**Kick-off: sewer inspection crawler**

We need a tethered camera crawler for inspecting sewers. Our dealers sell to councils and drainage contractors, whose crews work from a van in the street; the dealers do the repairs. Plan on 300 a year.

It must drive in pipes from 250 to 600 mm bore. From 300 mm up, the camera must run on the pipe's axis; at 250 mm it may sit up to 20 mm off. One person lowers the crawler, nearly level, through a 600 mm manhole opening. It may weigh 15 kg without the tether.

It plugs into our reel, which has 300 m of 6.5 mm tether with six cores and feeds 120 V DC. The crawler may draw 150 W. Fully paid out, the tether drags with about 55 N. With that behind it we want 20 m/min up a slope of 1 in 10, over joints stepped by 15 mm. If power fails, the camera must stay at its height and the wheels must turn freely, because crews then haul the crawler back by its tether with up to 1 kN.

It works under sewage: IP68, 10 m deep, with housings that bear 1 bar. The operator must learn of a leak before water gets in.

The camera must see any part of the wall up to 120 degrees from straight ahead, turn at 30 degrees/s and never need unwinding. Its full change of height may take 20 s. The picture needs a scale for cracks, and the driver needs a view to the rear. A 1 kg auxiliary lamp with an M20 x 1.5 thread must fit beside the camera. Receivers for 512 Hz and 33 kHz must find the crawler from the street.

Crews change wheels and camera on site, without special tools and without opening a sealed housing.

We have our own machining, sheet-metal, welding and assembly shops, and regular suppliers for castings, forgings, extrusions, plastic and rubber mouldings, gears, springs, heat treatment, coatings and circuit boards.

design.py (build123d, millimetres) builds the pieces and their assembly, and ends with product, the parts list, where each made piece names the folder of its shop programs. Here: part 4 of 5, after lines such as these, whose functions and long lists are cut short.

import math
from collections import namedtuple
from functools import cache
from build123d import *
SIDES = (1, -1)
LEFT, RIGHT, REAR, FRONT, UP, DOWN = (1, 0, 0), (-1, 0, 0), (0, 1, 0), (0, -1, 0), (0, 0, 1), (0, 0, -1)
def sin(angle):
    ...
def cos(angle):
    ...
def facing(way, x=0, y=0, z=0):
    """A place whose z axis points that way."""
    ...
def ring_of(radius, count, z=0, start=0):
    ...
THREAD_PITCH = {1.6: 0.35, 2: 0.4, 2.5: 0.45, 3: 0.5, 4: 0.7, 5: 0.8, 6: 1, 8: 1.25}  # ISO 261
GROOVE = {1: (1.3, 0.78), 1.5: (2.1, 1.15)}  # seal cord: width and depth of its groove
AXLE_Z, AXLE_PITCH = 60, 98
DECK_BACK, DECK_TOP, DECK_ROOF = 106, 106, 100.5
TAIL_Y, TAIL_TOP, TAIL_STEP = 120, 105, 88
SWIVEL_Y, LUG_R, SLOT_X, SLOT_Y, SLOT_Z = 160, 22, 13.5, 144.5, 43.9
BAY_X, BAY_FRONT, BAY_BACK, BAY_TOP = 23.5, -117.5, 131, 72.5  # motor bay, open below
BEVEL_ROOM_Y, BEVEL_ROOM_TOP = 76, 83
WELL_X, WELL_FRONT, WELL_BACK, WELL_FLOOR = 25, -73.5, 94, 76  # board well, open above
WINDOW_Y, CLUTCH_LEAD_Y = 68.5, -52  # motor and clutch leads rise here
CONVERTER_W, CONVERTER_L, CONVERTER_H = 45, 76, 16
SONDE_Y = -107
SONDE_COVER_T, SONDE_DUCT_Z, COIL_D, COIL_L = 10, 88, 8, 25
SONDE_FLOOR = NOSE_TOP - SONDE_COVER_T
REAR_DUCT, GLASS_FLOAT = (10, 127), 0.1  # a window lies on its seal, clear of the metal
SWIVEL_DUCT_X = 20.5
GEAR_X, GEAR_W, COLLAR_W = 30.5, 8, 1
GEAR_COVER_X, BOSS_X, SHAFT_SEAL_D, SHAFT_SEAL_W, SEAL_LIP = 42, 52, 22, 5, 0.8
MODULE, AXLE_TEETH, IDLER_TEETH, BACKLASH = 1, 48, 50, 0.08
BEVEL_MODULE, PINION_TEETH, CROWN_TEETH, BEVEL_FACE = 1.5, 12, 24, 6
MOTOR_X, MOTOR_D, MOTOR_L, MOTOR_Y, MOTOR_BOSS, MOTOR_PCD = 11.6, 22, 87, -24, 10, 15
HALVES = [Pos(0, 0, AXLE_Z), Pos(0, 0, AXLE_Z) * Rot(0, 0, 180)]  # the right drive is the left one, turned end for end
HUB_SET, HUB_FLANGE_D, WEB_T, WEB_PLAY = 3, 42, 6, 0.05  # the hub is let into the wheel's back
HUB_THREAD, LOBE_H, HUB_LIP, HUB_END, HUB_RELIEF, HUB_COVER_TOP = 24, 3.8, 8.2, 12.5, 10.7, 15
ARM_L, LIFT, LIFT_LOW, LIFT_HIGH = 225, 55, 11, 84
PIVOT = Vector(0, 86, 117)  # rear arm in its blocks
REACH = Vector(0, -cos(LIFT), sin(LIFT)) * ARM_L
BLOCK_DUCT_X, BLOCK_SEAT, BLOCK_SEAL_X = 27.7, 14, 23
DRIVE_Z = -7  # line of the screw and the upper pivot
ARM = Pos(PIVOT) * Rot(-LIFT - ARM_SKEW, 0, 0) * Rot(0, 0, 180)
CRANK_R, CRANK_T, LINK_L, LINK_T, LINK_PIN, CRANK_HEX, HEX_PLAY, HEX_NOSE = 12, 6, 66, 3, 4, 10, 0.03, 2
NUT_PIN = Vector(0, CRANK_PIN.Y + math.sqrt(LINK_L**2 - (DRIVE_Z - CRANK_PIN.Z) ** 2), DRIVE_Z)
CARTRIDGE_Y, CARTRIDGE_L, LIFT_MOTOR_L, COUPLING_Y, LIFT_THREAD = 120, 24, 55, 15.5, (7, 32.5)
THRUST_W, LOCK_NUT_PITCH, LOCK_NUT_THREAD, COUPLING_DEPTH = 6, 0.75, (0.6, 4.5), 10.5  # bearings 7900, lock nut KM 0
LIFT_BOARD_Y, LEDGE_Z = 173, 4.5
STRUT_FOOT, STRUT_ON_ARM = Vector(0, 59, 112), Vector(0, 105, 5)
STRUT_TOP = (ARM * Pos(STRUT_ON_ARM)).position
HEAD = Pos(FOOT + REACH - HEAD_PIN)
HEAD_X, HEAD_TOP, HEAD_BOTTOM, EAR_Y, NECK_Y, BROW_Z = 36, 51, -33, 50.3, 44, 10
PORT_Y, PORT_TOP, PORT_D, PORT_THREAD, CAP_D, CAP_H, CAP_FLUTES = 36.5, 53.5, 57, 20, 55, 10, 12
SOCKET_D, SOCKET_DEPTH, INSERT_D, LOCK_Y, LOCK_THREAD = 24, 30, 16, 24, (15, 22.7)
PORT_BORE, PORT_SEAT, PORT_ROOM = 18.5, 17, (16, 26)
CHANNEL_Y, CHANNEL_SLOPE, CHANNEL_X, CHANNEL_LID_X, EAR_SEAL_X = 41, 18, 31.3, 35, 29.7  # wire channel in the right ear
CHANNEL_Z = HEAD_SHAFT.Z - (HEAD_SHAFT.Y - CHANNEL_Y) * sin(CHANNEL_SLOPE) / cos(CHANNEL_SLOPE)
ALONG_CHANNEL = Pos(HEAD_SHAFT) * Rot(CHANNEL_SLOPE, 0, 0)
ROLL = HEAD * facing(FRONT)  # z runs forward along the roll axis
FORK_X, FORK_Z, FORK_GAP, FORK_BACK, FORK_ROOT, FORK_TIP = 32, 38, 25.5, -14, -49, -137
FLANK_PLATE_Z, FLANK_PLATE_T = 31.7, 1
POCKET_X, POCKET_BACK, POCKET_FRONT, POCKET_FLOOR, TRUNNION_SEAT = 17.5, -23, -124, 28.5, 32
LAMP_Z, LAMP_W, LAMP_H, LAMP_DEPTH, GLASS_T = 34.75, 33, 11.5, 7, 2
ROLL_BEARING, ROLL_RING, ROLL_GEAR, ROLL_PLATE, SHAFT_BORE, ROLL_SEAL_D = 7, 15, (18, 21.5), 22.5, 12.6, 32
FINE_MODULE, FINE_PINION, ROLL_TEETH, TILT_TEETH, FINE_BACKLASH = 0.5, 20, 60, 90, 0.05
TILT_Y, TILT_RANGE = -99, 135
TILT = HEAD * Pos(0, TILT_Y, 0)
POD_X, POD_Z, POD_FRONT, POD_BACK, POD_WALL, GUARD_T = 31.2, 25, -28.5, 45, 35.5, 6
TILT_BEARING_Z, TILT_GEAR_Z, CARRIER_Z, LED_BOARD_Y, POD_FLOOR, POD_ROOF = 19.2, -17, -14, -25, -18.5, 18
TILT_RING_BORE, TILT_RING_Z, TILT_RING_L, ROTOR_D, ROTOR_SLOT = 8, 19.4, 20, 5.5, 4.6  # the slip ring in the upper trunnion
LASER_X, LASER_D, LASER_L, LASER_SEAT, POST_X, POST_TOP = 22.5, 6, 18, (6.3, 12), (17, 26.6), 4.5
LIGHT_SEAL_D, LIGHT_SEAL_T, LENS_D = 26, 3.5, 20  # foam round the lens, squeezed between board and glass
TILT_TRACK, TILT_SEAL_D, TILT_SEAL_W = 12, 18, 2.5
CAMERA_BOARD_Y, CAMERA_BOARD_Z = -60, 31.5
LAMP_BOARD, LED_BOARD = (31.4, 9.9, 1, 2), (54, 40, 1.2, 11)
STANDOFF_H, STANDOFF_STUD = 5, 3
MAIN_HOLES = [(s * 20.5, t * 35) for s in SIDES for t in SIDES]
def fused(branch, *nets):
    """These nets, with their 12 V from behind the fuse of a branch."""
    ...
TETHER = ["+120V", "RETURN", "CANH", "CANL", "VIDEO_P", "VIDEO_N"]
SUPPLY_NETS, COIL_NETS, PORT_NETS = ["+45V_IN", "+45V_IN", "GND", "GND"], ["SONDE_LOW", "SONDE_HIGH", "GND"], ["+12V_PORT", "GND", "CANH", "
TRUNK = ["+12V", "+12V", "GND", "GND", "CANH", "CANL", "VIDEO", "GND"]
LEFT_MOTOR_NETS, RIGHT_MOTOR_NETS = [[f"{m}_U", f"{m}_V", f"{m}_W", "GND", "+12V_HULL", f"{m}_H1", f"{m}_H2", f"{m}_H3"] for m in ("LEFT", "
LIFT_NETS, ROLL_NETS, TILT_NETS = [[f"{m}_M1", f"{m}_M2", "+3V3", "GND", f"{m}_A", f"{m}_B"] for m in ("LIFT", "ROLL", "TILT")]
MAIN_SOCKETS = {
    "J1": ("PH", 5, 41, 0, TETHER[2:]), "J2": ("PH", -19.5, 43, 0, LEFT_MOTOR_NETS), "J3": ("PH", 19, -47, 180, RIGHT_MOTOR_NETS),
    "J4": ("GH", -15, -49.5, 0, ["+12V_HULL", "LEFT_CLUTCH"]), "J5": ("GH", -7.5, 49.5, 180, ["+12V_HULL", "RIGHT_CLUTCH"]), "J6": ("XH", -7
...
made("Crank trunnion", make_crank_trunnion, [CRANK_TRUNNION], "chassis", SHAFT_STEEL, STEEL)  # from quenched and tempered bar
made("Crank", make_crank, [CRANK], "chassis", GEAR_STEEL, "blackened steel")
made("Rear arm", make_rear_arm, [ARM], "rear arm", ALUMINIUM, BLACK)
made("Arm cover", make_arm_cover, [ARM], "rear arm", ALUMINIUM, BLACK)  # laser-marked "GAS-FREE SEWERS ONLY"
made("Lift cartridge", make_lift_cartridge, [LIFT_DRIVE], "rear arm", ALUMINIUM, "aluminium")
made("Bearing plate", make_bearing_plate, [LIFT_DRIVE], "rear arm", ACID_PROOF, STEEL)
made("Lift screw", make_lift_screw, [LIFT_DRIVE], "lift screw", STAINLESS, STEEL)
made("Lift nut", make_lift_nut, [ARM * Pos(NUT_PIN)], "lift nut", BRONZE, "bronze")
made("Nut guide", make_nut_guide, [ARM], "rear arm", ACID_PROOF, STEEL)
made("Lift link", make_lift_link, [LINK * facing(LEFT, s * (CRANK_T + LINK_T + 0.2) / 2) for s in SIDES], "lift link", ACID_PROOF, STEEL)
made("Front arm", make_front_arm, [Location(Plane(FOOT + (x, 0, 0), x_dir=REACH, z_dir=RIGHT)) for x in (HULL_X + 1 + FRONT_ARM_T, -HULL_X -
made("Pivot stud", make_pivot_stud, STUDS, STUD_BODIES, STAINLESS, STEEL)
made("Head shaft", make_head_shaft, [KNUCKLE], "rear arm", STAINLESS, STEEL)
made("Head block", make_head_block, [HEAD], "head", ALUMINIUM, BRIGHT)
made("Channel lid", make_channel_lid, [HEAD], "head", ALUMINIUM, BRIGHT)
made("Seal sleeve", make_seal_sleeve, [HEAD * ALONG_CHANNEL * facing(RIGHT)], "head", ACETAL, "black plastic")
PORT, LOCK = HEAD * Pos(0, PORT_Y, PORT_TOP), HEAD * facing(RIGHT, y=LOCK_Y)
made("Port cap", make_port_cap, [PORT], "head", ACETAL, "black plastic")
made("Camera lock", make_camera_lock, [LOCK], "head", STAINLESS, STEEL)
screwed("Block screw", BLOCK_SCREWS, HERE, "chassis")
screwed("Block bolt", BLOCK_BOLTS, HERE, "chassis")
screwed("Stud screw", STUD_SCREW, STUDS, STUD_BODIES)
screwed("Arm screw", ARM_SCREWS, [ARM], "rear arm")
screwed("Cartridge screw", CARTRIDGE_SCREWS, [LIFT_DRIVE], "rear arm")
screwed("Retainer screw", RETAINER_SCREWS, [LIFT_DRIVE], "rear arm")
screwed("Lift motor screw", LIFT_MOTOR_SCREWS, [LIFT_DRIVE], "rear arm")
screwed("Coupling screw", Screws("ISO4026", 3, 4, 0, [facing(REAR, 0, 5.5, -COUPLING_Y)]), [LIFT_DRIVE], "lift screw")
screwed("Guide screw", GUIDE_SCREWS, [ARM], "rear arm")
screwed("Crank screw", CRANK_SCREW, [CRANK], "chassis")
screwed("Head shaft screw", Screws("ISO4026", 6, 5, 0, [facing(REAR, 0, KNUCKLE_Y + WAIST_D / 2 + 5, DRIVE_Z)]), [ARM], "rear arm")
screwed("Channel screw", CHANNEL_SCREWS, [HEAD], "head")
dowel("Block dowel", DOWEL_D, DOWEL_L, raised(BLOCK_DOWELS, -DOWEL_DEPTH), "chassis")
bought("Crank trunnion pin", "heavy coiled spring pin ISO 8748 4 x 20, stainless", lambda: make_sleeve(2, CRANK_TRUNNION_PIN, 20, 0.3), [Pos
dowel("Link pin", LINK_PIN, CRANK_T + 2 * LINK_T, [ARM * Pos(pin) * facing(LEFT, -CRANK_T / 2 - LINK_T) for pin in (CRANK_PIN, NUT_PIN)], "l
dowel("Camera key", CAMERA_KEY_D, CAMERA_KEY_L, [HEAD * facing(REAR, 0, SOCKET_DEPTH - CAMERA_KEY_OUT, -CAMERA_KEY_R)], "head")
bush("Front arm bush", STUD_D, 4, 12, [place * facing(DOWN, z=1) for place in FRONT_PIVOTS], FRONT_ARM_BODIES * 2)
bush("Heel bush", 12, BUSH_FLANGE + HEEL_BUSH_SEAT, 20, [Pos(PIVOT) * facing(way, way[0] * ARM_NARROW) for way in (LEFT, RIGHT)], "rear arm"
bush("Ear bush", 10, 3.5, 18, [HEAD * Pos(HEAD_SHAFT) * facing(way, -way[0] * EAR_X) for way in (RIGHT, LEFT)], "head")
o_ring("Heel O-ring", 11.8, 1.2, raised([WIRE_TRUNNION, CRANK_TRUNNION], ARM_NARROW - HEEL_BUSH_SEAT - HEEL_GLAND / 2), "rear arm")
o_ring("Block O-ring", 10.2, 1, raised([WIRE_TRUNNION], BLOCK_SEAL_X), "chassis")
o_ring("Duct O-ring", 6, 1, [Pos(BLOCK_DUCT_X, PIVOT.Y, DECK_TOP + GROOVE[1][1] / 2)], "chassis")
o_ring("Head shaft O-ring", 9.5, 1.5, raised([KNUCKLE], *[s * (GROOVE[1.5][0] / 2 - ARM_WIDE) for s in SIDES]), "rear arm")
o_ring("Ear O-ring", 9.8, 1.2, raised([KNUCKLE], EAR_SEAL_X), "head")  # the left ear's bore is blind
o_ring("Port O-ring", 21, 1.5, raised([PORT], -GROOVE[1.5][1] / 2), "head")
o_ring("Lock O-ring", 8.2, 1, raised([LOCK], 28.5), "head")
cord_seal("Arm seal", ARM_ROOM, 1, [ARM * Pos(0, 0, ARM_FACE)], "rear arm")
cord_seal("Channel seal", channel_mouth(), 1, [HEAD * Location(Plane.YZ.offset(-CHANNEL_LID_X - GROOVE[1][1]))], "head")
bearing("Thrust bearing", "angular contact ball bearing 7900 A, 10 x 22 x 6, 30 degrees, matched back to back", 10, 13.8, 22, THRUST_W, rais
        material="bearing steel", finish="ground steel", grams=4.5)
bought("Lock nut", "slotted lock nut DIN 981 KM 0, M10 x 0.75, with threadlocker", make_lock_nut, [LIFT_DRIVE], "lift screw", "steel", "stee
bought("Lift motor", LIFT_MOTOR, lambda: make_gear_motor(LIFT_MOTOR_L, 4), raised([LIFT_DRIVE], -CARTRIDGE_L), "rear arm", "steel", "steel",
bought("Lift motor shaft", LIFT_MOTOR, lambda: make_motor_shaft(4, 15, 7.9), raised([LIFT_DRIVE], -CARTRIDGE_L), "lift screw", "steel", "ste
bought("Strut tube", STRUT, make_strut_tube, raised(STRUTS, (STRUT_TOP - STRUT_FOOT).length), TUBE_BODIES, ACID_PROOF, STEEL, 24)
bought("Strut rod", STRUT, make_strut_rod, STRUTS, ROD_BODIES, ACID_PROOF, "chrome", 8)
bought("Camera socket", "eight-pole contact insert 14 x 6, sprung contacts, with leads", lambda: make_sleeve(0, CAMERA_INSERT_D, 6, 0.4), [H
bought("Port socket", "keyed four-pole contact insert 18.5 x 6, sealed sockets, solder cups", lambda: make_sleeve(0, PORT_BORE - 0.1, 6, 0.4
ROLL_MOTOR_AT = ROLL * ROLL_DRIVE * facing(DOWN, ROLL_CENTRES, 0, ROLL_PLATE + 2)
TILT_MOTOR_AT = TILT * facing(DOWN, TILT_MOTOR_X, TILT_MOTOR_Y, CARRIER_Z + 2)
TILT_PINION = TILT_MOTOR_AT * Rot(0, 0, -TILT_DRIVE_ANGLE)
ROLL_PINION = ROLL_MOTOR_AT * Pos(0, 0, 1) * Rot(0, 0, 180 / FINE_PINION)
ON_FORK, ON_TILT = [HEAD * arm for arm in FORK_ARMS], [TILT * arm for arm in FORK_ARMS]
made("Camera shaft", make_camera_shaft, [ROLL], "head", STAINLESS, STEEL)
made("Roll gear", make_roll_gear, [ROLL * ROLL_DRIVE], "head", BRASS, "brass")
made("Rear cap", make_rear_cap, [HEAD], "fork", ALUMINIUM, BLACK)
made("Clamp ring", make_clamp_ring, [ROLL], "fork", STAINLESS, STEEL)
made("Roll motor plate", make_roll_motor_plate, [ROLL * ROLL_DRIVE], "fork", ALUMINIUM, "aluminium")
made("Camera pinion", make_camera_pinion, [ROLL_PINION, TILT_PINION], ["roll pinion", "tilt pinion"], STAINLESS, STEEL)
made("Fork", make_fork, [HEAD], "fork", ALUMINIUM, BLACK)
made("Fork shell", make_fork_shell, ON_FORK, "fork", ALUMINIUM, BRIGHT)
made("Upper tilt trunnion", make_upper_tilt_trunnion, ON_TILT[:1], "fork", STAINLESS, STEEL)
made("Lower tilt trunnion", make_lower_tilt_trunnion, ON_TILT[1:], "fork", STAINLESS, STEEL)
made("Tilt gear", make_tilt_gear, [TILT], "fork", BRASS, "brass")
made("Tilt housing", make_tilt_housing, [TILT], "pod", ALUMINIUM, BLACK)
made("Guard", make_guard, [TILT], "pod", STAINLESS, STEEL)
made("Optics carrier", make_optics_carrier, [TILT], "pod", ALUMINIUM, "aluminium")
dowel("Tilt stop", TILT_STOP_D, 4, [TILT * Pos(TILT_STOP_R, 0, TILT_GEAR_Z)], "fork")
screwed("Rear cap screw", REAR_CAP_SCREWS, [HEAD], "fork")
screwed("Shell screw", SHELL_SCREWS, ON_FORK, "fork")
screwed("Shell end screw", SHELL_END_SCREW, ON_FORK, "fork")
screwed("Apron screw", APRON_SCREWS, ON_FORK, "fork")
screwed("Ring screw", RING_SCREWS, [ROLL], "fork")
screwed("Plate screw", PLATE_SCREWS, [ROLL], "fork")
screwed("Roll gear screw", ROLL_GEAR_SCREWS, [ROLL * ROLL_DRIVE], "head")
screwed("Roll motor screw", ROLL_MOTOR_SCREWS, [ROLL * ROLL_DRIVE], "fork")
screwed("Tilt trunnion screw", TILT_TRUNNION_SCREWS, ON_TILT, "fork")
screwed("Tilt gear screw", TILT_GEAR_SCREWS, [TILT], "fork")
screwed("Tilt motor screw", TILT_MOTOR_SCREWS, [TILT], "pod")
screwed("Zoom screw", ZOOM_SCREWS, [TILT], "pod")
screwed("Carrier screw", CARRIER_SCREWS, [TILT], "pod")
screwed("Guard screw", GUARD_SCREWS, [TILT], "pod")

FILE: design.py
bearing("Roll bearing", "slim crossed roller bearing CRBS 20 x 36 x 8", 20, 27.7, 36, 8, raised([ROLL], ROLL_BEARING), "fork", "head", material="bearing steel", finish="ground steel", grams=20)
bearing("Tilt bearing", "thin section bearing 10 x 15 x 3, radial, clearance C3, 0.4 kN", 10, 11.9, 15, 3, raised(ON_TILT, TILT_BEARING_Z), "pod", "fork", material="bearing steel", finish="ground steel", grams=0.7)
bought("Roll seal", f"rotary shaft seal 22 x 32 x 5, {PRESSURE_SEAL}", lambda: make_sleeve(21.4, ROLL_SEAL_D, SHAFT_SEAL_W, 0.3), raised([ROLL], 1 + SEAL_LIP), "fork", "rubber FKM", "black rubber", 4)
bought("Tilt seal", "low-friction rotary shaft seal 12 x 18 x 2.5, double-acting, 5 bar, PTFE-coated fkm", lambda: make_sleeve(TILT_TRACK - 0.6, TILT_SEAL_D, TILT_SEAL_W, 0.3), raised(ON_TILT, POD_Z - TILT_SEAL_W), "pod", "rubber FKM", "black rubber", 1)
bought("Plate spacer", "spacer sleeve 2.2 x 4 x 5, brass", lambda: make_sleeve(2.2, 4, 5), raised(spread(PLATE_SCREWS, [ROLL]), -7), "fork", "brass", "brass", 0.4)
o_ring("Camera shaft O-ring", 21.5, 1.5, raised([ROLL], -6), "head")
o_ring("Tilt O-ring", 13.2, 1, raised(ON_TILT, TILT_O_RING_Z), "fork")
cord_seal("Rear cap seal", FORK_ROOM, 1, [HEAD * facing(REAR, y=FORK_BACK)], "fork")
cord_seal("Shell seal", FORK_POCKET, 1, raised(ON_FORK, FORK_Z), "fork")
cord_seal("Window seal", POD_MOUTH, 1.5, [TILT * facing(REAR, y=POD_FRONT - GLASS_FLOAT)], "pod")
bought("Camera window", "toughened glass 60 x 46 x 2, coated", lambda: make_plate(POD_GLASS, GLASS_T), [TILT * facing(FRONT, y=POD_FRONT - GLASS_FLOAT)], "pod", "glass", "clear", 13)
LAMPS = [arm * facing(FRONT, 0, FORK_TIP, LAMP_Z) for arm in ON_FORK]
bought("Lamp window", "lightly frosted glass 34.4 x 12.9 x 2, 10 degree spread", lambda: make_plate(pad(LAMP_W + 1.4, LAMP_H + 1.4, 2.1), GLASS_T), raised(LAMPS, -GLASS_T), "fork", "glass", "white", 2.2)
SLIP_RING = "capsule slip ring 12.5 mm, 8 ways, 1 A, gold contacts, with leads"
bought("Camera contacts", "eight-pole contact insert 12.6 x 6, pads", lambda: make_sleeve(0, SHAFT_BORE, 6, 0.3), raised([ROLL], -SOCKET_DEPTH), "head", "PBT", "black plastic", 1.5)
bought("Slip ring", SLIP_RING, lambda: make_sleeve(7.1, 12.5, 20, 0.3), raised([ROLL], ROLL_GEAR[0] - 20), "head", "PBT", "black plastic", 6)
bought("Slip ring rotor", SLIP_RING, lambda: make_sleeve(0, 7, 22, 0.3), raised([ROLL], ROLL_PLATE + 2 - 22), "fork", "PBT", "black plastic", 2)
TILT_RING = "capsule slip ring 7.9 mm, 15 ways, 1 A, gold contacts, with leads, one of them coaxial"
bought("Tilt slip ring", TILT_RING, make_tilt_ring, raised([TILT], TILT_RING_Z), "fork", "PBT", "black plastic", 2)
bought("Tilt slip ring rotor", TILT_RING, make_tilt_ring_rotor, raised([TILT], TILT_RING_Z), "pod", "PBT", "black plastic", 1)
ROLL_MOTOR = "flat spur gear motor 20 x 19, 12 V 1.2 W, 18 rpm, 0.18 N m, slip clutch at 0.3 N m, encoder"
TILT_MOTOR = "micro metal gear motor 12 x 10, 12 V 1 W, 30 rpm, 0.06 N m, slip clutch at 0.12 N m, encoder, JST SH socket"
bought("Roll motor", ROLL_MOTOR, make_roll_motor, [ROLL_MOTOR_AT], "fork", "steel", "zinc steel", 22, threads=tapped_holes(ring_of(7.5, 2, 0, 90), 1.6, 3))
bought("Roll motor shaft", ROLL_MOTOR, lambda: make_motor_shaft(3, 5, 4.9), [ROLL_PINION], "roll pinion", "steel", "steel", 0.5)
bought("Tilt motor", TILT_MOTOR, make_tilt_motor, [TILT_MOTOR_AT], "pod", "steel", "zinc steel", 10, threads=tapped_holes(ring_of(4.5, 2), 1.6, 3))
bought("Tilt motor shaft", TILT_MOTOR, lambda: make_motor_shaft(3, 5, 3.9), [TILT_PINION], "tilt pinion", "steel", "steel", 0.5)
bought("Zoom block", "colour block camera, 10x optical zoom, 12 V 2.5 W, JST SH socket", make_zoom_block, [TILT], "pod", "ABS", "black plastic", 70, threads=tapped_holes(raised(ZOOM_SCREWS.places, -ZOOM_SCREWS.grip), 2, 4))

made("Main board", make_main_board, [Pos(0, 0, WELL_FLOOR + STANDOFF_H)], "chassis", "FR4", "green")
made("Lift board", make_lift_board, [ARM * Pos(0, LIFT_BOARD_Y, LEDGE_Z)], "rear arm", "FR4", "green")
made("Camera board", make_camera_board, [HEAD * Pos(0, CAMERA_BOARD_Y, CAMERA_BOARD_Z)], "fork", "FR4", "green")
made("Lamp board", make_lamp_board, raised(LAMPS, -LAMP_DEPTH), "fork", "FR4", "white")
made("LED board", make_led_board, [TILT * facing(FRONT, y=LED_BOARD_Y)], "pod", "FR4", "white")
made("Flank plate", make_flank_plate, [TILT * Location(Plane.YZ.offset(x)) * Pos(0, FLANK_PLATE_Z) for x in (FORK_X - FLANK_PLATE_T, -FORK_X)], "fork", ACID_PROOF, STEEL)
LASERS = [TILT * facing(REAR, s * LASER_X, LED_BOARD_Y + 0.5) for s in SIDES]
bought("Laser", "laser diode module 6 x 18 with collimator and driver, isolated case, 650 nm, 1 mW, 12 V, with leads", lambda: make_sleeve(0, LASER_D, LASER_L, 0.4), LASERS, "pod", "brass", "brass", 2)
bought("Light seal", "self-adhesive foam washer 20 x 26 x 3.5, matt black", lambda: make_sleeve(LENS_D, LIGHT_SEAL_D, LIGHT_SEAL_T), [TILT * facing(FRONT, y=LED_BOARD_Y - LED_BOARD[2])], "pod", "EPDM foam", "black rubber", 0.1)
bought("Standoff", "male-female hexagon standoff M2.5 x 5 + 3, 5 across flats, brass", make_standoff, [Pos(x, y, WELL_FLOOR) for x, y in MAIN_HOLES], "chassis", "brass", "nickel", 0.8,
       threads=[thread(True, 2.5, 0.45, (0, 0, 0), (0, 0, -STANDOFF_STUD)), thread(False, 2.5, 0.45, (0, 0, STANDOFF_H), (0, 0, 0.8))])
bought("Thermal pad", "soft gap pad 32 x 60 x 5.5, 3 W/m K, self-adhesive, silicone", lambda: make_plate(pad(32, 60), STANDOFF_H + 0.5), [Pos(0, 0, WELL_FLOOR)], "chassis", "silicone", "grey rubber", 28)
screwed("Main board screw", MAIN_BOARD_SCREWS, HERE, "chassis")
screwed("Lift board screw", LIFT_BOARD_SCREWS, [ARM], "rear arm")
screwed("Camera board screw", CAMERA_BOARD_SCREWS, [HEAD], "fork")
screwed("LED board screw", LED_BOARD_SCREWS, [TILT], "pod")

GROMMETS = [Pos(BLOCK_DUCT_X, PIVOT.Y, DECK_ROOF), ARM * facing(REAR, 0, 216, DRIVE_Z), HEAD * facing(LEFT, -26, CHANNEL_Y, CHANNEL_Z)]
INLET_GROMMET = facing(REAR, SWIVEL_DUCT_X, BAY_BACK + 3, AXLE_Z)
CLIPS = [*[ARM * facing(LEFT, -10, y, 8) for y in (30, 67, 104)], TILT * facing(LEFT, 15, 10, 2)]
grommet("Trunk grommet", 5, 2.7, 4, GROMMETS, ["chassis", "rear arm", "head"])
grommet("Inlet grommet", 5, 3, 4, [INLET_GROMMET], "chassis")
grommet("Block grommet", 5, 3.8, 6, [Pos(BLOCK_DUCT_X, PIVOT.Y, DECK_TOP + 4)], "chassis")
grommet("Trunnion grommet", 6, 4.8, 2.5, [facing(REAR, SWIVEL_DUCT_X, SWIVEL_Y - 5, AXLE_Z)], "chassis")
grommet("Head shaft grommet", 5, 4, 1.6, [KNUCKLE * facing(REAR, y=-3.4)], "rear arm")
grommet("Lamp grommet", 4, 3, 6, raised(LAMPS, FORK_TIP - POCKET_FRONT + 2), "fork")
grommet("Coil grommet", 4, 2.6, 5, [facing(REAR, 0, y, SONDE_DUCT_Z) for y in (SONDE_Y + 7, WELL_FRONT - 2)], "chassis")
liner("Heel liner", 8, 15, raised([WIRE_TRUNNION], 10), "chassis")
bought("Cable clip", "self-adhesive cable clip for 2.5 to 3 mm, nylon", make_cable_clip, CLIPS, ["rear arm"] * 3 + ["pod"], "nylon PA66", "white plastic", 0.1)

# Threads between made pieces
for piece_name, planned in {
    "Hub": [thread(True, HUB_THREAD, 1, (0, 0, 5.8), (0, 0, HUB_END))],
    "Hub cover": [thread(False, HUB_THREAD, 1, (0, 0, WEB_T + WEB_PLAY), (0, 0, HUB_RELIEF))],
    "Swivel": [thread(True, PLUG_THREAD, PLUG_PITCH, (0, 0, RECEPTACLE_END - PLUG_THREAD_L), (0, 0, RECEPTACLE_END))],
    "Plug nut": [thread(False, PLUG_THREAD, PLUG_PITCH, (0, 0, NUT_THREAD_START), (0, 0, RECEPTACLE_END + 1))],
    "Lift screw": [thread(True, 8, 1.25, (0, 0, LIFT_THREAD[0]), (0, 0, LIFT_THREAD[1])), thread(True, 10, LOCK_NUT_PITCH, *[(0, 0, z) for z in LOCK_NUT_THREAD])],
    "Lift nut": [thread(False, 8, 1.25, (0, 38, 0), (0, 13.5, 0))],
    "Port cap": [thread(True, PORT_THREAD, 1.5, (0, 0, -3), (0, 0, -10))],
    "Camera lock": [thread(True, 8, 1.25, (0, 0, LOCK_THREAD[1]), (0, 0, LOCK_THREAD[0]))],
    "Head block": [thread(False, PORT_THREAD, 1.5, (0, PORT_Y, PORT_TOP - GROOVE[1.5][1]), (0, PORT_Y, PORT_TOP - 11)), thread(False, 8, 1.25, (11 - HEAD_X, LOCK_Y, 0), (-SOCKET_D / 2, LOCK_Y, 0))],
}.items():
    PARTS[piece_name].sheet["threads"] = planned


def copies(name):
    piece = PARTS[name].make()
    return [place * piece for place in PARTS[name].places]


def every(name):
    return [f"{name}-{k + 1}" for k in range(len(PARTS[name].places))]


def share(name, k, count):
    """The k-th of so many equal shares of a piece's copies."""
    size = len(PARTS[name].places) // count
    return every(name)[k * size : (k + 1) * size]


def spot(frame, x=0, y=0, z=0):
    return [round(v, 3) for v in (frame * Pos(x, y, z)).position]


def way_in(frame, way):
    return [round(v, 6) for v in (frame * Pos(way)).position - frame.position]


# ---- Order of assembly
def put(names, way=None, travel=30, **more):
    return {"put": [names] if isinstance(names, str) else names, **({"from": way, "travel": travel} if way else {}), **more}


def group(name, *steps):
    return {"group": name, "steps": list(steps)}


def rings(name, k):
    return [f"{name} outer ring-{k}", f"{name} inner ring-{k}"]


def gear_steps():
    """The bay is still empty, so an anvil in it backs each inner ring; the drive axles, which reach into the bay, are pressed last."""
    steps = []
    for h, out in enumerate((LEFT, RIGHT)):
        steps += [*[put(rings("Hull bearing", 3 * h + k), out) for k in (1, 2, 3)], put(share("Idler pin", h, 2), out)]
    for shaft in every("Axle") + every("Drive axle"):
        k = AXLE_SHAFTS.index(shaft) + 1
        out, inward = [way_in(ON_AXLES[k - 1], way) for way in (UP, DOWN)]
        steps += [group(f"axle {k}", put(shaft), put(f"Gear key-{k}", DOWN, 10), put(f"Axle gear-{k}", inward, 50), put(rings("Cover bearing", k), out)), put(f"@axle {k}", out, 60)]
    for k, place in enumerate(ON_IDLERS, 1):
        out = way_in(place, UP)
        steps += [group(f"idler {k}", put(f"Idler-{k}"), put(rings("Idler bearing", k), out)), put(f"@idler {k}", out)]
    return steps


def drive_steps(h):
    hand, half, n = HANDS[h], HALVES[h], h + 1
    out, inward, ahead, behind = [way_in(half, way) for way in (LEFT, RIGHT, FRONT, REAR)]
    return [
        put(f"Bevel wheel-{n}", path=[way_in(half, (-14, 0, 0)), (0, 0, -70)]),
        put(f"Bevel wheel pin-{n}", DOWN, 60),
        group(f"{hand} pinion", put(f"Bevel pinion-{n}"), put(rings("Pinion bearing", n), behind), put(rings("Shank bearing", n), behind)),
        group(f"{hand} clutch", put(f"Pinion housing-{n}"), put([f"Clutch-{n}", f"Clutch rotor-{n}"], behind), put(share("Face screw", 2 + h, 4), ahead),
              put(f"@{hand} pinion", ahead), put(f"Bevel pinion pin-{n}", way_in(PINIONS[h], FRONT))),
        group(f"{hand} motor train", put(f"Motor bracket-{n}"), put([f"Drive motor-{n}", f"Drive motor shaft-{n}"], behind), put(share("Face screw", h, 4), ahead), put(f"@{hand} clutch", ahead),
              put(share("Bracket screw", h, 2), behind, 100)),
        put(f"Motor pad-{n}", DOWN, 60), put(f"@{hand} motor train", path=[way_in(half, (0, 8, -1)), (0, 0, -70)]),
        put(share("Housing screw", h, 2), UP, 50),
        group(f"{hand} gear cover", put(f"Gear cover-{n}"), put(share("Axle seal", h, 2), inward), put(share("Dirt seal", h, 2), out), put(f"Gear cover seal-{n}", inward)),
        put(f"@{hand} gear cover", out, 40),  # thin fitting sleeves keep the lips off the key seats
        put(share("Gear cover screw", h, 2), out),
    ]


def tail_steps():
    along = way_in(SWIVEL, UP)
    steps = [group("converter", put("Converter-1"), put("Converter pad-1", DOWN)), put("@converter", DOWN), put(every("Converter screw"), DOWN), put("Inlet grommet-1", REAR, 60),
             group("swivel", put("Swivel-1"), put("Lock spring-1", along, 40), put("Plug lock pin-1", along), put("Thumb stud-1", RIGHT)), put("@swivel", UP, 70)]
    for h, (out, inward) in enumerate(((LEFT, RIGHT), (RIGHT, LEFT))):
        lining = [put("Trunnion grommet-1", FRONT)] if out == LEFT else []
        seals = [f"Trunnion O-ring-{h + 1}", *share("Swivel O-ring", h, 2)[::-1]]
        steps += [group(f"swivel trunnion {h + 1}", put(f"Swivel trunnion-{h + 1}"), *[put(ring, inward, 40) for ring in seals], *lining),
                  put(f"@swivel trunnion {h + 1}", out, 50), put(share("Swivel screw", h, 2), out)]
        if out == LEFT:  # the receptacle's leads are threaded now, while the right bore and the duct lay both of their corners open
            steps.append(put("Tether receptacle-1", along))
    return steps + [
        put(every("Duct plug"), REAR),
        group("bezel", put("Rear bezel-1"), put(every("Rear window"), FRONT)),
        group("rear view", put("Rear housing-1"), put(["Rear camera-1", "Rear lamp-1"], REAR), put(every("Rear window O-ring"), REAR), put("@bezel", REAR), put("Bezel screw-1", REAR), put("Rear housing seal-1", DOWN)),
        put("@rear view", UP, 40), put(every("Rear housing screw"), UP, 40),
        put("Cross mount-1", UP), put(every("Cross mount screw"), UP),
    ]


def elevator_steps():
    lid, top, heel = way_in(ARM, UP), way_in(ARM, REAR), way_in(ARM, FRONT)
    return [
        group("spindle", put("Lift screw-1"), put(rings("Thrust bearing", 1), heel, 50), put(rings("Thrust bearing", 2), heel, 50), put("Lock nut-1", heel, 40)),
        group("link", put("Lift link-1"), put(every("Link pin"), LEFT)),
        group("lift drive", put("Lift cartridge-1"), put(["Lift motor-1", "Lift motor shaft-1"], top), put(every("Lift motor screw"), heel, 40), put("@spindle", heel), put("Bearing plate-1", heel), put(every("Retainer screw"), heel),
              put("Coupling screw-1", lid), put("Lift nut-1", heel), put("@link", RIGHT), put("Crank-1", LEFT), put("Lift link-2", LEFT)),
        group("wire trunnion", put("Wire trunnion-1"), put("Block O-ring-1", RIGHT)),
        group("left block", put("Left pivot block-1"), put("@wire trunnion", RIGHT), put("Heel liner-1", RIGHT), put("Bail stop-1", LEFT), put("Block grommet-1", DOWN), put("Duct O-ring-1", DOWN),
              put(["Strut tube-1", "Strut rod-1"], RIGHT), put("Pivot stud-5", RIGHT), put("Stud screw-5", RIGHT)),
        group("right block", put("Right pivot block-1"), put("Crank trunnion-1", LEFT), put("Crank trunnion pin-1", DOWN), put("Bail stop-2", RIGHT),
              put(["Strut tube-2", "Strut rod-2"], LEFT), put("Pivot stud-6", LEFT), put("Stud screw-6", LEFT)),
        group("head", put("Head block-1"), put("Camera key-1", FRONT, 50), put("Camera socket-1", FRONT, 50), put("Trunk grommet-3", RIGHT),
              put("Ear bush-1", path=[(-12, 0, 0), (0, 40, 0)]), put("Ear bush-2", path=[(12, 0, 0), (0, 40, 0)])),
        group("head shaft", put("Head shaft-1"), put("Head shaft grommet-1", heel)),
        group("rear arm", put("Rear arm-1"), put("Heel O-ring-1", LEFT), put("Heel O-ring-2", RIGHT), put("Heel bush-1", LEFT), put("Heel bush-2", RIGHT), put("@lift drive", lid, 50), put(every("Cartridge screw"), lid),
              put("Nut guide-1", lid), put(every("Guide screw"), lid), put("Trunk grommet-2", top), put(every("Cable clip")[:3], lid),
              put("Lift board-1", lid), put(every("Lift board screw"), lid), put("@right block", RIGHT, 40), put("Crank screw-1", way_in(CRANK, RIGHT)), put("@left block", LEFT, 40),
              put("Pivot stud-7", LEFT), put("Stud screw-7", LEFT), put("Pivot stud-8", RIGHT), put("Stud screw-8", RIGHT),
              put("Head shaft O-ring-1", LEFT), put("Head shaft O-ring-2", RIGHT), put("@head", FRONT, 60), put("@head shaft", RIGHT, 80), put("Ear O-ring-1", RIGHT), put("Seal sleeve-1", RIGHT),
              # The upper trunk is threaded here: the open port, channel and set screw hole each give a straight way to one of its corners
              put("Port socket-1", UP), put("Head shaft screw-1", top)),
        group("arm cover", put("Arm cover-1"), put("Arm seal-1", way_in(ARM, DOWN))), group("channel lid", put("Channel lid-1"), put("Channel seal-1", LEFT)),
        *[group(f"{hand} front arm", put(f"Front arm-{h + 1}"), put(every("Front arm bush")[h::2], (RIGHT, LEFT)[h])) for h, hand in enumerate(HANDS)],
        group("elevator", put("Deck-1"), put(every("Block dowel"), UP), put("Upright stop-1", LEFT), put("Upright stop-2", RIGHT), put("Deck seal-1", DOWN), put("Trunk grommet-1", UP), put("@rear arm", UP, 40), put(every("Block screw"), UP),
              put("@arm cover", lid), put(every("Arm screw"), lid), put("@channel lid", RIGHT), put(every("Channel screw"), RIGHT),
              put("@left front arm", LEFT), put(every("Pivot stud")[0:4:2], LEFT), put(every("Stud screw")[0:4:2], LEFT),
              put("@right front arm", RIGHT), put(every("Pivot stud")[1:4:2], RIGHT), put(every("Stud screw")[1:4:2], RIGHT)),
        put("@elevator", UP, 50), put(every("Deck screw"), UP, 20), put(every("Block bolt"), UP, 32),
        put("Port O-ring-1", UP), put("Port cap-1", UP),
    ]


def camera_steps():
    return [
        group("roll drive", put("Roll motor plate-1"), put(["Roll motor-1", "Roll motor shaft-1"], FRONT), put(every("Roll motor screw"), REAR), put("Camera pinion-1", REAR)),
        group("slip ring", put(["Slip ring-1", "Slip ring rotor-1", "Camera contacts-1"])),
        group("camera shaft", put("Camera shaft-1"), put("@slip ring", REAR, 60), put("Camera shaft O-ring-1", REAR, 40)),
        group("roll unit", put("Rear cap-1"), put("Roll seal-1", FRONT), put(rings("Roll bearing", 1), FRONT), put("Clamp ring-1", FRONT), put(every("Ring screw"), FRONT), put("@camera shaft", REAR, 40),
              put("Roll gear-1", FRONT), put(every("Roll gear screw"), FRONT), put(every("Plate spacer"), FRONT), put("@roll drive", FRONT), put(every("Plate screw"), FRONT), put("Rear cap seal-1", FRONT, 50)),
        group("optics", put("Optics carrier-1"), put(["Tilt motor-1", "Tilt motor shaft-1"], UP), put(every("Tilt motor screw"), DOWN), put("Camera pinion-2", DOWN), put("Zoom block-1", UP, 40), put(every("Zoom screw"), DOWN),
              put("Cable clip-4", LEFT), put(every("Laser"), FRONT)),
        group("pod", put("Tilt housing-1"), put(rings("Tilt bearing", 1), UP), put(rings("Tilt bearing", 2), DOWN), put("Tilt seal-1", UP), put("Tilt seal-2", DOWN)),
        group("tilt gear", put("Tilt gear-1"), put("Tilt stop-1", UP)),
        group("upper trunnion", put("Upper tilt trunnion-1"), put("Tilt O-ring-1", DOWN), put(["Tilt slip ring-1", "Tilt slip ring rotor-1"], UP)),
        group("lower trunnion", put("Lower tilt trunnion-1"), put("Tilt O-ring-2", UP)),
        *[group(f"shell {k}", put(f"Fork shell-{k}"), put(f"Shell seal-{k}", way)) for k, way in ((1, DOWN), (2, UP))],
        group("camera", put("Fork-1"), put("Flank plate-1", LEFT), put("Flank plate-2", RIGHT), put(every("Lamp grommet"), FRONT),
              put("@pod", FRONT, 100), put("@lower trunnion", DOWN, 40), put(share("Tilt trunnion screw", 1, 2), DOWN),
              put("@tilt gear", path=[(0, 0, 3), (0, -80, 0)]), put(every("Tilt gear screw"), UP, 70), put("@upper trunnion", UP, 40), put(share("Tilt trunnion screw", 0, 2), UP),
              put("Camera board-1", UP), put(every("Camera board screw"), UP), put("@optics", path=[(0, 0, 2.8), (0, -90, 0)]), put(every("Carrier screw"), FRONT, 90),
              put("LED board-1", FRONT), put(every("LED board screw"), FRONT), put("Light seal-1", FRONT),
              put(every("Lamp board"), FRONT), put("@roll unit", REAR, 50), put(every("Rear cap screw"), REAR),
              put(every("Lamp window"), FRONT), put("Window seal-1", FRONT), put("Camera window-1", FRONT), put("Guard-1", FRONT, 50), put(every("Guard screw"), FRONT),
              put("@shell 1", UP), put(share("Shell screw", 0, 2), UP), put("@shell 2", DOWN), put(share("Shell screw", 1, 2), DOWN), put(every("Shell end screw"), REAR),
              put(every("Apron screw"), FRONT), put("Fill valve-2", RIGHT)),
        put("@camera", FRONT, 50),
        group("lock", put("Camera lock-1"), put("Lock O-ring-1", LEFT)), put("@lock", RIGHT, 40),
    ]


def wheel_steps(h):
    out = (LEFT, RIGHT)[h]
    steps = [put(share("Hub key", h, 2), DOWN), *[put(share(name, h, 2), out) for name in ("Hub", "Hub washer", "Hub screw")]]
    for kind, k in (("End", 2 * h + 1), ("End", 2 * h + 2), ("Middle", h + 1)):
        steps += [group(f"{kind} wheel {k}", put(f"{kind} rim-{k}"), put(f"{kind} tyre-{k}", out if kind == "End" else (RIGHT, LEFT)[h], 40)), put(f"@{kind} wheel {k}", out, 50)]
    return steps + [put(share(name, h, 2), out) for name in ("Hub O-ring", "Hub cover")]

def assembly_order():
    along = way_in(SWIVEL, UP)
    return [
        put("Hull-1"), *gear_steps(), *drive_steps(0), *drive_steps(1), *tail_steps(),
        put("Coil grommet-1", FRONT, 40), put("Coil grommet-2", path=[(0, 10, 0), (0, 0, 30)]), put("Locator coil-1", UP),
        put(every("Standoff"), UP, 40), put("Thermal pad-1", UP, 40), put("Main board-1", UP, 40), put(every("Main board screw"), UP, 40),
        group("sonde cover", put("Sonde cover-1"), put("Sonde seal-1", DOWN)), put("@sonde cover", UP), put(every("Sonde screw"), UP),
        group("nose cover", put("Nose cover-1"), put("Nose seal-1", REAR), put("Fill valve-1", FRONT)), put("@nose cover", FRONT), put(every("Nose screw"), FRONT),
        group("belly plate", put("Belly plate-1"), put("Belly seal-1", UP)), put("@belly plate", DOWN), put(every("Belly screw"), DOWN),
        *elevator_steps(), *camera_steps(),
        group("bail", put("Bail-1"), put(every("Bail eye"), way_in(BAIL, FRONT))),
        put("Bail collar-1", LEFT), put("Bail collar-2", RIGHT), put("@bail", path=[(0, 0, 30), (0, 260, 0)]),
        put("Bail stud-1", LEFT), put("Bail screw-1", LEFT), put("Bail stud-2", RIGHT), put("Bail screw-2", RIGHT),
        *wheel_steps(0), *wheel_steps(1),
        group("plug barrel", put("Plug barrel-1"), *[put(ring, way_in(SWIVEL, DOWN), 40) for ring in every("Gland O-ring")[::-1]]),
        group("tether plug", put("Tether contacts-1"), put("Tether anchor-1", along), put("@plug barrel", along), put("Plug nut-1", along, 110), put("Bend sleeve-1", along), put("Ferrule-1", along="Bend sleeve-1"), put("Ferrule-2", way_in(SWIVEL * HOSE_END, UP), 40),
              put("Plug O-ring-1", way_in(SWIVEL, DOWN))),
        put("@tether plug", along),
    ]


# ---- What holds and what moves
def paired(first, second, how):
    """Joins each copy of one piece to its share of the others."""
    first, second = [every(n) if isinstance(n, str) else n for n in (first, second)]
    return [[copy, second[k * len(second) // len(first)], how] for k, copy in enumerate(first)]


def all_joins():
    # Axle rings, keys, pins, bushes and lip seals are drawn at their nominal size: they are tight by their tolerance, grooves or spring
    pressed = [
        ("Hull bearing outer ring", "Hull"), ("Axle seal", "Gear cover"), ("Dirt seal", "Gear cover"), ("Hull bearing inner ring", AXLE_SHAFTS), ("Cover bearing inner ring", AXLE_SHAFTS),
        ("Gear key", AXLE_SHAFTS), ("Hub key", AXLE_SHAFTS), ("Idler pin", "Hull"), ("Idler bearing inner ring", "Idler pin"), ("Idler bearing outer ring", "Idler"),
        ("Bevel wheel pin", "Bevel wheel"), ("Bevel wheel pin", "Drive axle"), ("Bevel pinion pin", "Bevel pinion"), ("Bevel pinion pin", "Clutch rotor"),
        ("Pinion bearing inner ring", "Bevel pinion"), ("Shank bearing inner ring", "Bevel pinion"),
        ("Bail stop", ["Left pivot block-1", "Right pivot block-1"]), ("Upright stop", "Deck"), ("Thumb stud", "Plug lock pin"), ("Camera key", "Head block"),
        ("Block dowel", "Deck"), ("Wire trunnion", "Left pivot block"), ("Crank trunnion pin", "Crank trunnion"), ("Crank trunnion pin", "Right pivot block"),
        ("Link pin", ["Lift link-1"]), ("Link pin", ["Lift link-2"]), ("Thrust bearing inner ring", "Lift screw"),
        ("Front arm bush", every("Front arm") * 2), ("Heel bush", "Rear arm"), ("Ear bush", "Head block"),
        ("Roll seal", "Rear cap"), ("Tilt bearing outer ring", "Tilt housing"), ("Tilt seal", "Tilt housing"), ("Tilt stop", "Tilt gear"),
        ("Trunk grommet", ["Deck-1", "Rear arm-1", "Head block-1"]), ("Inlet grommet", "Hull"), ("Block grommet", "Left pivot block"), ("Trunnion grommet", ["Swivel trunnion-1"]),
        ("Head shaft grommet", "Head shaft"), ("Lamp grommet", "Fork"), ("Coil grommet", "Hull"),
    ]
    glued = [("Locator coil", "Hull"), ("Thermal pad", "Hull"), ("Motor pad", "Hull"), ("Converter pad", "Converter"), ("Rear camera", "Rear housing"), ("Rear lamp", "Rear housing"), ("Rear window", "Rear bezel"), ("Lamp board", "Fork"), ("Lamp window", "Fork"),
             ("Slip ring", "Camera shaft"), ("Slip ring rotor", "Roll motor plate"), ("Cable clip", ["Rear arm-1"] * 3 + ["Zoom block-1"]),
             ("Tether receptacle", "Swivel"), ("Tether contacts", "Plug barrel"), ("Tether anchor", "Plug barrel"), ("Camera socket", "Head block"), ("Port socket", "Head block"), ("Camera contacts", "Camera shaft"),  # potted
             ("Tilt slip ring", "Upper tilt trunnion"),  # three dabs, so that the gas fill passes into the pod
             ("Laser", "Optics carrier"), ("Light seal", "LED board"), ("Flank plate", "Fork"), ("Heel liner", "Wire trunnion"),
             ("Duct plug", "Hull"), ("Head shaft screw", "Rear arm"),  # thread sealant, as both close a wire duct
             ("Pinion bearing outer ring", "Pinion housing"), ("Shank bearing outer ring", "Pinion housing"), ("Crank trunnion", "Right pivot block"),  # retaining compound
             ("Camera pinion", ["Roll motor shaft-1", "Tilt motor shaft-1"])]  # retaining compound; the flats carry the torque
    return [
        *[join for pair in pressed for join in paired(*pair, "press")], *[join for pair in glued for join in paired(*pair, "glue")],
        *paired("End tyre", "End rim", "overmould"), *paired("Middle tyre", "Middle rim", "overmould"),
        *paired("Bail eye", "Bail", "weld"),  # TIG
        *paired("Ferrule", "Bend sleeve", "crimp"), *paired("Bend sleeve", "Plug barrel", "crimp"),
    ]


def hinge(name, on, moves, at, axis=LEFT, **more):
    return {"name": name, "type": "hinge", "on": on, "moves": moves, "at": tuple(at), "axis": axis, **more}


def strut_length(lift):
    return ((Pos(PIVOT) * Rot(LIFT - lift, 0, 0) * Pos(STRUT_TOP - PIVOT)).position - STRUT_FOOT).length


def nut_place(lift):
    angle = lift - (LIFT_LOW + LIFT_HIGH) / 2
    return math.sqrt(LINK_L**2 - (DRIVE_Z + CRANK_R * cos(angle)) ** 2) - CRANK_R * sin(angle)


def all_joints():
    joints = [hinge(body, "chassis", body, spot(place, z=GEAR_X)) for body, place in zip(AXLE_BODIES, ON_AXLES)]
    joints += [hinge(body, "chassis", body, spot(place, z=4)) for body, place in zip(IDLER_BODIES, ON_IDLERS)]
    joints += [hinge(body, "chassis", body, spot(place), REAR) for body, place in zip(MOTOR_BODIES, PINION_HOUSINGS)]
    joints += [
        hinge("lift", "chassis", "rear arm", PIVOT, RIGHT, range=[LIFT_LOW - LIFT, LIFT_HIGH - LIFT]),
        hinge("head level", "rear arm", "head", PIVOT + REACH),
        {"name": "lift nut", "type": "slide", "on": "rear arm", "moves": "lift nut", "at": spot(ARM, *NUT_PIN), "axis": way_in(ARM, REAR), "range": [nut_place(end) - nut_place(LIFT) for end in (LIFT_HIGH, LIFT_LOW)]},
        hinge("lift link", "lift nut", "lift link", spot(ARM, *NUT_PIN)),
        hinge("lift screw", "rear arm", "lift screw", spot(LIFT_DRIVE), way_in(ARM, REAR)),
    ]
    for h in range(2):
        joints += [
            hinge(FRONT_ARM_BODIES[h], "chassis", FRONT_ARM_BODIES[h], spot(FOOT_STUDS[h], z=2)),
            hinge(ROD_BODIES[h], "chassis", ROD_BODIES[h], spot(STRUTS[h])),
            {"name": TUBE_BODIES[h], "type": "slide", "on": ROD_BODIES[h], "moves": TUBE_BODIES[h], "at": spot(STRUTS[h], z=50), "axis": tuple(STRUT_WAY), "range": [strut_length(end) - strut_length(LIFT) for end in (LIFT_LOW, LIFT_HIGH)]},
        ]
    return joints + [
        hinge("camera roll", "head", "fork", spot(ROLL, z=11), FRONT),
        hinge("roll pinion", "fork", "roll pinion", spot(ROLL_MOTOR_AT), FRONT),
        hinge("camera tilt", "fork", "pod", spot(TILT), UP, range=[-TILT_RANGE, TILT_RANGE]),
        hinge("tilt pinion", "pod", "tilt pinion", spot(TILT_MOTOR_AT), UP),
        hinge("swivel", "chassis", "swivel", spot(SWIVEL), range=[0, SWIVEL_RANGE], holds_by="load", after={"lift": LIFT_LOW - LIFT, "bail": BAIL_RANGE}),  # the tether's pull lifts it
        {"name": "plug lock", "type": "slide", "on": "swivel", "moves": "plug lock", "at": spot(PLUG_LOCK, z=THUMB_Z), "axis": way_in(SWIVEL, DOWN), "range": [0, LOCK_STROKE]},
        hinge("bail", "chassis", "bail", BAIL_PIVOT, range=[0, BAIL_RANGE], holds_by="hand", after={"lift": LIFT_LOW - LIFT}),
    ]


def all_couples():
    couples = []
    for h in range(2):
        train = [(AXLE_BODIES[3 * h + k // 2], f"Axle gear-{3 * h + k // 2 + 1}", AXLE_TEETH) if k % 2 == 0 else (IDLER_BODIES[2 * h + k // 2], f"Idler-{2 * h + k // 2 + 1}", IDLER_TEETH) for k in range(5)]
        couples += [{"follows": b[0], "drive": a[0], "ratio": -a[2] / b[2], "between": [b[1], a[1]]} for a, b in zip(train, train[1:])]
        couples.append({"follows": MOTOR_BODIES[h], "drive": AXLE_BODIES[3 * h], "ratio": -CROWN_TEETH / PINION_TEETH, "between": [f"Bevel pinion-{h + 1}", f"Bevel wheel-{h + 1}"]})
    return couples + [
        {"follows": "lift screw", "drive": "lift nut", "ratio": -360 / THREAD_PITCH[8], "between": ["Lift screw-1", "Lift nut-1"]},
        {"follows": "roll pinion", "drive": "camera roll", "ratio": ROLL_TEETH / FINE_PINION, "between": ["Camera pinion-1", "Roll gear-1"]},
        {"follows": "tilt pinion", "drive": "camera tilt", "ratio": TILT_TEETH / FINE_PINION, "between": ["Camera pinion-2", "Tilt gear-1"]},
    ]


# ---- Wiring
# The reel feeds a fixed, earth-free 120 V DC; its stop button cuts that, and the clutches then open. The loop of 300 m of tether has 11 ohm:
# 104 V arrive at 150 W (1.5 A), where the main board caps the draw, and never more than 120 V. The converter takes 66 to 160 V.
# It isolates: GND is joined neither to the tether's return nor to the hull, and floats on the CAN pair. Video leaves DC-coupled, balanced through 2 x 51 ohm, for the reel's differential receiver.
# Main board, 45 V from the converter (J9, 6.3 A fuse), capped at 2.9 A by cutting back both drive motors: two three-phase bridges for the drive motors (J2, J3, with the Hall sensors), each 1.05 A, limited to 2.2 A.
# Main board, 12 V 2.6 A: a 1 A fuse for Hall sensors, clutches (J4, J5), locator coil (J6; a relay opens the idle winding), rear camera and lamp (J7); a 2 A fuse for the trunk (J8), which also has CAN and video. A pressure sensor on the board watches the hull's gas fill.
# Lift board, on the trunk: an H-bridge limited to 0.85 A, which is 1.3 N m, for the lift motor (J3, with its encoder); a resettable 0.35 A fuse and CAN for the accessory port (J2).
# Camera board, on the trunk behind the slip ring: sensors for the gas fill and the roll angle, H-bridges for roll (J2) and tilt (J3, with zoom block, LEDs and lasers, all through the tilt slip ring), lamp dimmer (J4, J5); 0.5 A fuses for pod and lamps.
MOTOR_COLOURS, TRUNK_COLOURS = "red black brown blue yellow green", "red red black black yellow green white grey"
TETHER_COLOURS = "red black yellow green white blue"


def socket(board, ref, **more):
    return {"board": f"{board} board-1", "ref": ref, **more}


def lead(copy, frame, at, out, by="lead", **more):
    return {"on": copy, "by": by, "at": spot(frame, *at), "out": way_in(frame, out), **more}


def stuck(copy, frame, at, along, by="glue"):
    return {"by": by, "on": copy, "at": spot(frame, *at), "along": way_in(frame, along)}


def gripped(copy, frame):
    return {"by": copy, "at": spot(frame), "along": way_in(frame, UP)}


def clipped(k):
    return gripped(f"Cable clip-{k + 1}", CLIPS[k] * facing(REAR, z=CLIP_H))


def led(frame, *points):
    return [spot(frame, *point) for point in points]


def wires(start, end, nets, size, colours, amps=(), first=1):
    """Pin to pin; the amps are those of the first nets, and the rest are signals."""
    loads = [*amps, *[0.02] * len(nets)]
    return [[net, f"{start}.{first + k}", f"{end}.{k + 1}", f"{size} {colour}", loads[k]] for k, (net, colour) in enumerate(zip(nets, colours.split()))]


def pair(kind, d, start, end, nets, colours, first, other_first):
    """A cable of two cores, on neighbouring pins at both ends."""
    return {"kind": kind, "d": d, "from": start, "to": end, "cores": [[net, str(first + k), str(other_first + k), colour, 0.02] for k, (net, colour) in enumerate(zip(nets, colours.split()))]}


def video_coax(start, end, pin):
    """Core and screen end in short AWG30 tails, which the plugs' contacts crimp."""
    return pair("micro coax AWG40, 75 ohm", 0.5, start, end, ("VIDEO", "GND"), "white grey", pin, pin)


def trunk_signals(start, end):
    """CAN on a twisted pair, video on a coax whose screen is its own return."""
    return [pair("2xAWG30 twisted pair, flex, unjacketed", 1.2, start, end, ("CANH", "CANL"), "yellow green", 5, 5), video_coax(start, end, 7)]


def harness(name, after, ends, runs, cores, cables=(), **holds):
    return {"name": name, "after": after, "ends": ends, "holds": holds, "runs": runs, "wires": cores, "cables": list(cables)}


def hull_harnesses():
    here, fitted, harnesses = Location(), "Main board screw-4", []
    for h, (hand, half, nets) in enumerate(zip(("Left", "Right"), HALVES, (LEFT_MOTOR_NETS, RIGHT_MOTOR_NETS))):
        harnesses += [
            harness(f"{hand} motor leads", fitted, {"board": socket("Main", f"J{2 + h}"), "motor": lead(f"Drive motor-{h + 1}", BRACKETS[h], (0, 0, -MOTOR_L), DOWN)},
                    [["motor", (70, 66)[h], *led(half, (-12, 70, 5), (-15, 69, 20), (-15, 64, 31), (-12.5, 54, 37)), "board"]],
                    wires("board", "motor", nets, "AWG26 PTFE", "brown orange yellow black red green blue grey", (1.05,) * 3)),
            harness(f"{hand} clutch leads", fitted, {"board": socket("Main", f"J{4 + h}"), "clutch": lead(f"Clutch-{h + 1}", half, (-MOTOR_X, CLUTCH_LEAD_Y - 1, MOTOR_D / 2), UP)},
                    [["clutch", (32, 42)[h], *led(half, (-MOTOR_X, -56, 18.5), (-MOTOR_X, -62, 19), ((-14, 4)[h], -62, 24)), "board"]],
                    wires("board", "clutch", MAIN_SOCKETS[f"J{4 + h}"][-1], "AWG28 PTFE", "red black", (0.25, 0.25))),
        ]
    inlet = wires("pins", "supply", TETHER[:2], "AWG22 flex", TETHER_COLOURS, (1.5, 1.5)) + wires("pins", "board", TETHER[2:], "AWG28 flex", "yellow green white blue", first=3)
    terminals = CONVERTER_BASE + CONVERTER_H / 2
    path = hose_path()
    sleeve = {f"sleeve {k}": {**gripped("Bend sleeve-1", SWIVEL * (path ^ (30 + 70 * k) / path.length)), "after": "Bend sleeve-1"} for k in range(6)}
    in_sleeve = [item for name in sleeve for item in (70, name)][1:]
    cups = {str(k): spot(SWIVEL * Rot(0, 0, angle), CUP_CIRCLE / 2, 0, RECEPTACLE_END + 4) for k, angle in enumerate(CUP_ANGLES, 1)}
    return harnesses + [
        harness("Supply leads", fitted, {"board": socket("Main", "J9"), "converter": lead("Converter-1", here, (8, -CONVERTER_L / 2, terminals), FRONT)},
                [["converter", 115, [8, -62, terminals], [6, -72, 52], [6.5, -WINDOW_Y, 75], [6, -65, 90], [0, -52, 97], "board"]],
                wires("board", "converter", SUPPLY_NETS, "AWG22 flex", "red red black black", (1.4,) * 4)),
        harness("Coil leads", fitted, {"board": socket("Main", "J6", fitted_in_place=True), "coil": lead("Locator coil-1", here, (0, SONDE_Y, SONDE_FLOOR), DOWN)},
                [{"via": ["coil", 75, *[[0, y, SONDE_DUCT_Z] for y in (-100, WELL_FRONT)], [-2, -62, 92], [-4, -54, 97], "board"], "cover": "twisted"}],
                wires("board", "coil", COIL_NETS, "AWG28 PTFE", "red white black", (0.1,) * 3)),
        harness("Rear view leads", "Rear housing-1",
                {"board": socket("Main", "J7", fitted_in_place=True, after=fitted), "camera": lead("Rear camera-1", REAR_EYES[0], (0, 0, -8), DOWN, "solder", row=LEFT, pitch=1.5),
                 "lamp": lead("Rear lamp-1", REAR_EYES[1], (0, 0, -8), DOWN, "solder", row=LEFT, pitch=1.5)},
                [["board", 60, [3, 68, 87], [10, 88, 81], "roof", 28, [10, 123, 80], "fork"], ["fork", 14, "camera"], ["fork", 32, [5, REAR_DUCT[1], 97], [-10, REAR_DUCT[1], 99], "lamp"]],
                wires("board", "camera", ["+12V_HULL", "GND", "REAR_VIDEO"], "AWG30 PTFE", "red black yellow", (0.05, 0.05)) + wires("board", "lamp", ["+12V_HULL", "REAR_LAMP"], "AWG30 PTFE", "orange white", (0.1, 0.1), 4),
                roof={**stuck("Hull-1", here, (REAR_DUCT[0], 110, BEVEL_ROOM_TOP - 1.2), REAR), "after": fitted}, fork={"at": [*REAR_DUCT, TAIL_STEP + 4], "along": UP}),
        harness("Tether inlet", "Tether receptacle-1",
                {"board": socket("Main", "J1", fitted_in_place=True, after=fitted), "pins": lead("Tether receptacle-1", SWIVEL, (0, 0, SWIVEL_L), DOWN),
                 "supply": lead("Converter-1", here, (14, CONVERTER_L / 2, terminals), REAR, "JST VH 2", row=LEFT, fitted_in_place=True)},
                [{"via": ["board", 113, [10, 48, 97], [16, 56, 92], [21, 70, 84], [20, 92, 79], [19, 115, 68], "duct"], "cover": "twisted"},
                 ["duct", 85, [SWIVEL_DUCT_X, SWIVEL_Y - 7, AXLE_Z], [15, SWIVEL_Y, AXLE_Z], [6, SWIVEL_Y, AXLE_Z], spot(SWIVEL, z=9), "pins"],
                 ["supply", 49, "wall", 51, [21, 115, 50], "duct"]],
                inlet, duct=gripped("Inlet grommet-1", INLET_GROMMET), wall=stuck("Hull-1", here, (BAY_X - 1.4, 90, terminals), REAR)),
        {"name": "Tether", "after": "Tether contacts-1",
         "ends": {"plug": lead("Tether contacts-1", SWIVEL, (0, 0, RECEPTACLE_END + 4), UP, "solder", pins=cups),
                  "reel": {"by": "open", "body": "swivel", "at": spot(SWIVEL * HOSE_END, z=70), "out": way_in(SWIVEL * HOSE_END, DOWN)}},
         "holds": {"anchor": {**gripped("Tether anchor-1", SWIVEL * Pos(0, 0, ANCHOR_END - 2)), "after": "Tether anchor-1"}, **sleeve},
         "runs": [["plug", 13, "anchor", 80, *in_sleeve, 56, "reel"]],
         "cables": [{"kind": "6x0.25 aramid-reinforced PUR cable, twisted pairs", "d": TETHER_D, "from": "plug", "to": "reel",
                     "cores": [[net, str(k + 1), str(k + 1), colour + " 1 mm2" * (k < 2), 1.5 if k < 2 else 0.02] for k, (net, colour) in enumerate(zip(TETHER, TETHER_COLOURS.split()))]}]},
    ]


def elevator_harnesses():
    fitted, ear = "Block screw-4", -(CHANNEL_X + CHANNEL_LID_X) / 2
    return [
        harness("Lower trunk", fitted, {"main": socket("Main", "J8", fitted_in_place=True), "lift": socket("Lift", "J1")},
                [["main", 90, [12, 66, 87], [-4, 72, 89], [0, 85, 88], [21, PIVOT.Y, 89], "deck", 70,  # the loop lets the deck be held off
                  [BLOCK_DUCT_X, PIVOT.Y, PIVOT.Z - 4], *led(ARM, (-22, 0, 0), (-11, 0, 0), (-7, 6, 4)), "heel", 38, "middle", 38, "step", 48, "lift"]],
                wires("main", "lift", fused("+12V_TRUNK>+12V", *TRUNK[:4]), "AWG28 flex", TRUNK_COLOURS, (0.9,) * 4), trunk_signals("main", "lift"),
                deck=gripped("Trunk grommet-1", GROMMETS[0]), heel=clipped(0), middle=clipped(1), step=clipped(2)),
        harness("Lift motor leads", fitted, {"board": socket("Lift", "J3"), "motor": lead("Lift motor-1", LIFT_DRIVE, (6, 0, -CARTRIDGE_L - LIFT_MOTOR_L), DOWN)},
                [["motor", 28, *led(ARM, (10, 207, 0)), "board"]], wires("board", "motor", LIFT_NETS, "AWG28 PTFE", MOTOR_COLOURS, (0.7, 0.7))),
        harness("Upper trunk", "Seal sleeve-1",
                {"lift": socket("Lift", "J2", fitted_in_place=True), "socket": lead("Camera socket-1", HEAD, (0, SOCKET_DEPTH + 6, 0), REAR), "port": lead("Port socket-1", PORT, (-2, -3, -PORT_SEAT), DOWN, "solder", row=LEFT, pitch=1.5)},
                [["lift", 28, *led(ARM, (-5, 205, 3), (-1, 210, -6)), "duct", 69, *led(KNUCKLE, (0, 0, 5), (0, 0, 28)), *led(HEAD * ALONG_CHANNEL, (ear, -4, 0), (ear, -21, 0)),
                  "ear", 60, *led(HEAD, (-7, CHANNEL_Y, CHANNEL_Z), (0, CHANNEL_Y, 23), (0, CHANNEL_Y + 1, 7)), "socket"],
                 ["ear", 47, *led(HEAD, (-7, CHANNEL_Y, CHANNEL_Z), (2, CHANNEL_Y, 31), (5.5, PORT_Y, 29), (0, PORT_Y - 5, 29.5)), "port"]],
                wires("lift", "socket", TRUNK[:4], "AWG30 flex", TRUNK_COLOURS, (0.4,) * 4) + wires("lift", "port", PORT_NETS, "AWG30 flex", "orange brown violet blue", (0.3, 0.3), 9), trunk_signals("lift", "socket"),
                duct=gripped("Trunk grommet-2", GROMMETS[1]), ear=gripped("Trunk grommet-3", GROMMETS[2])),
    ]
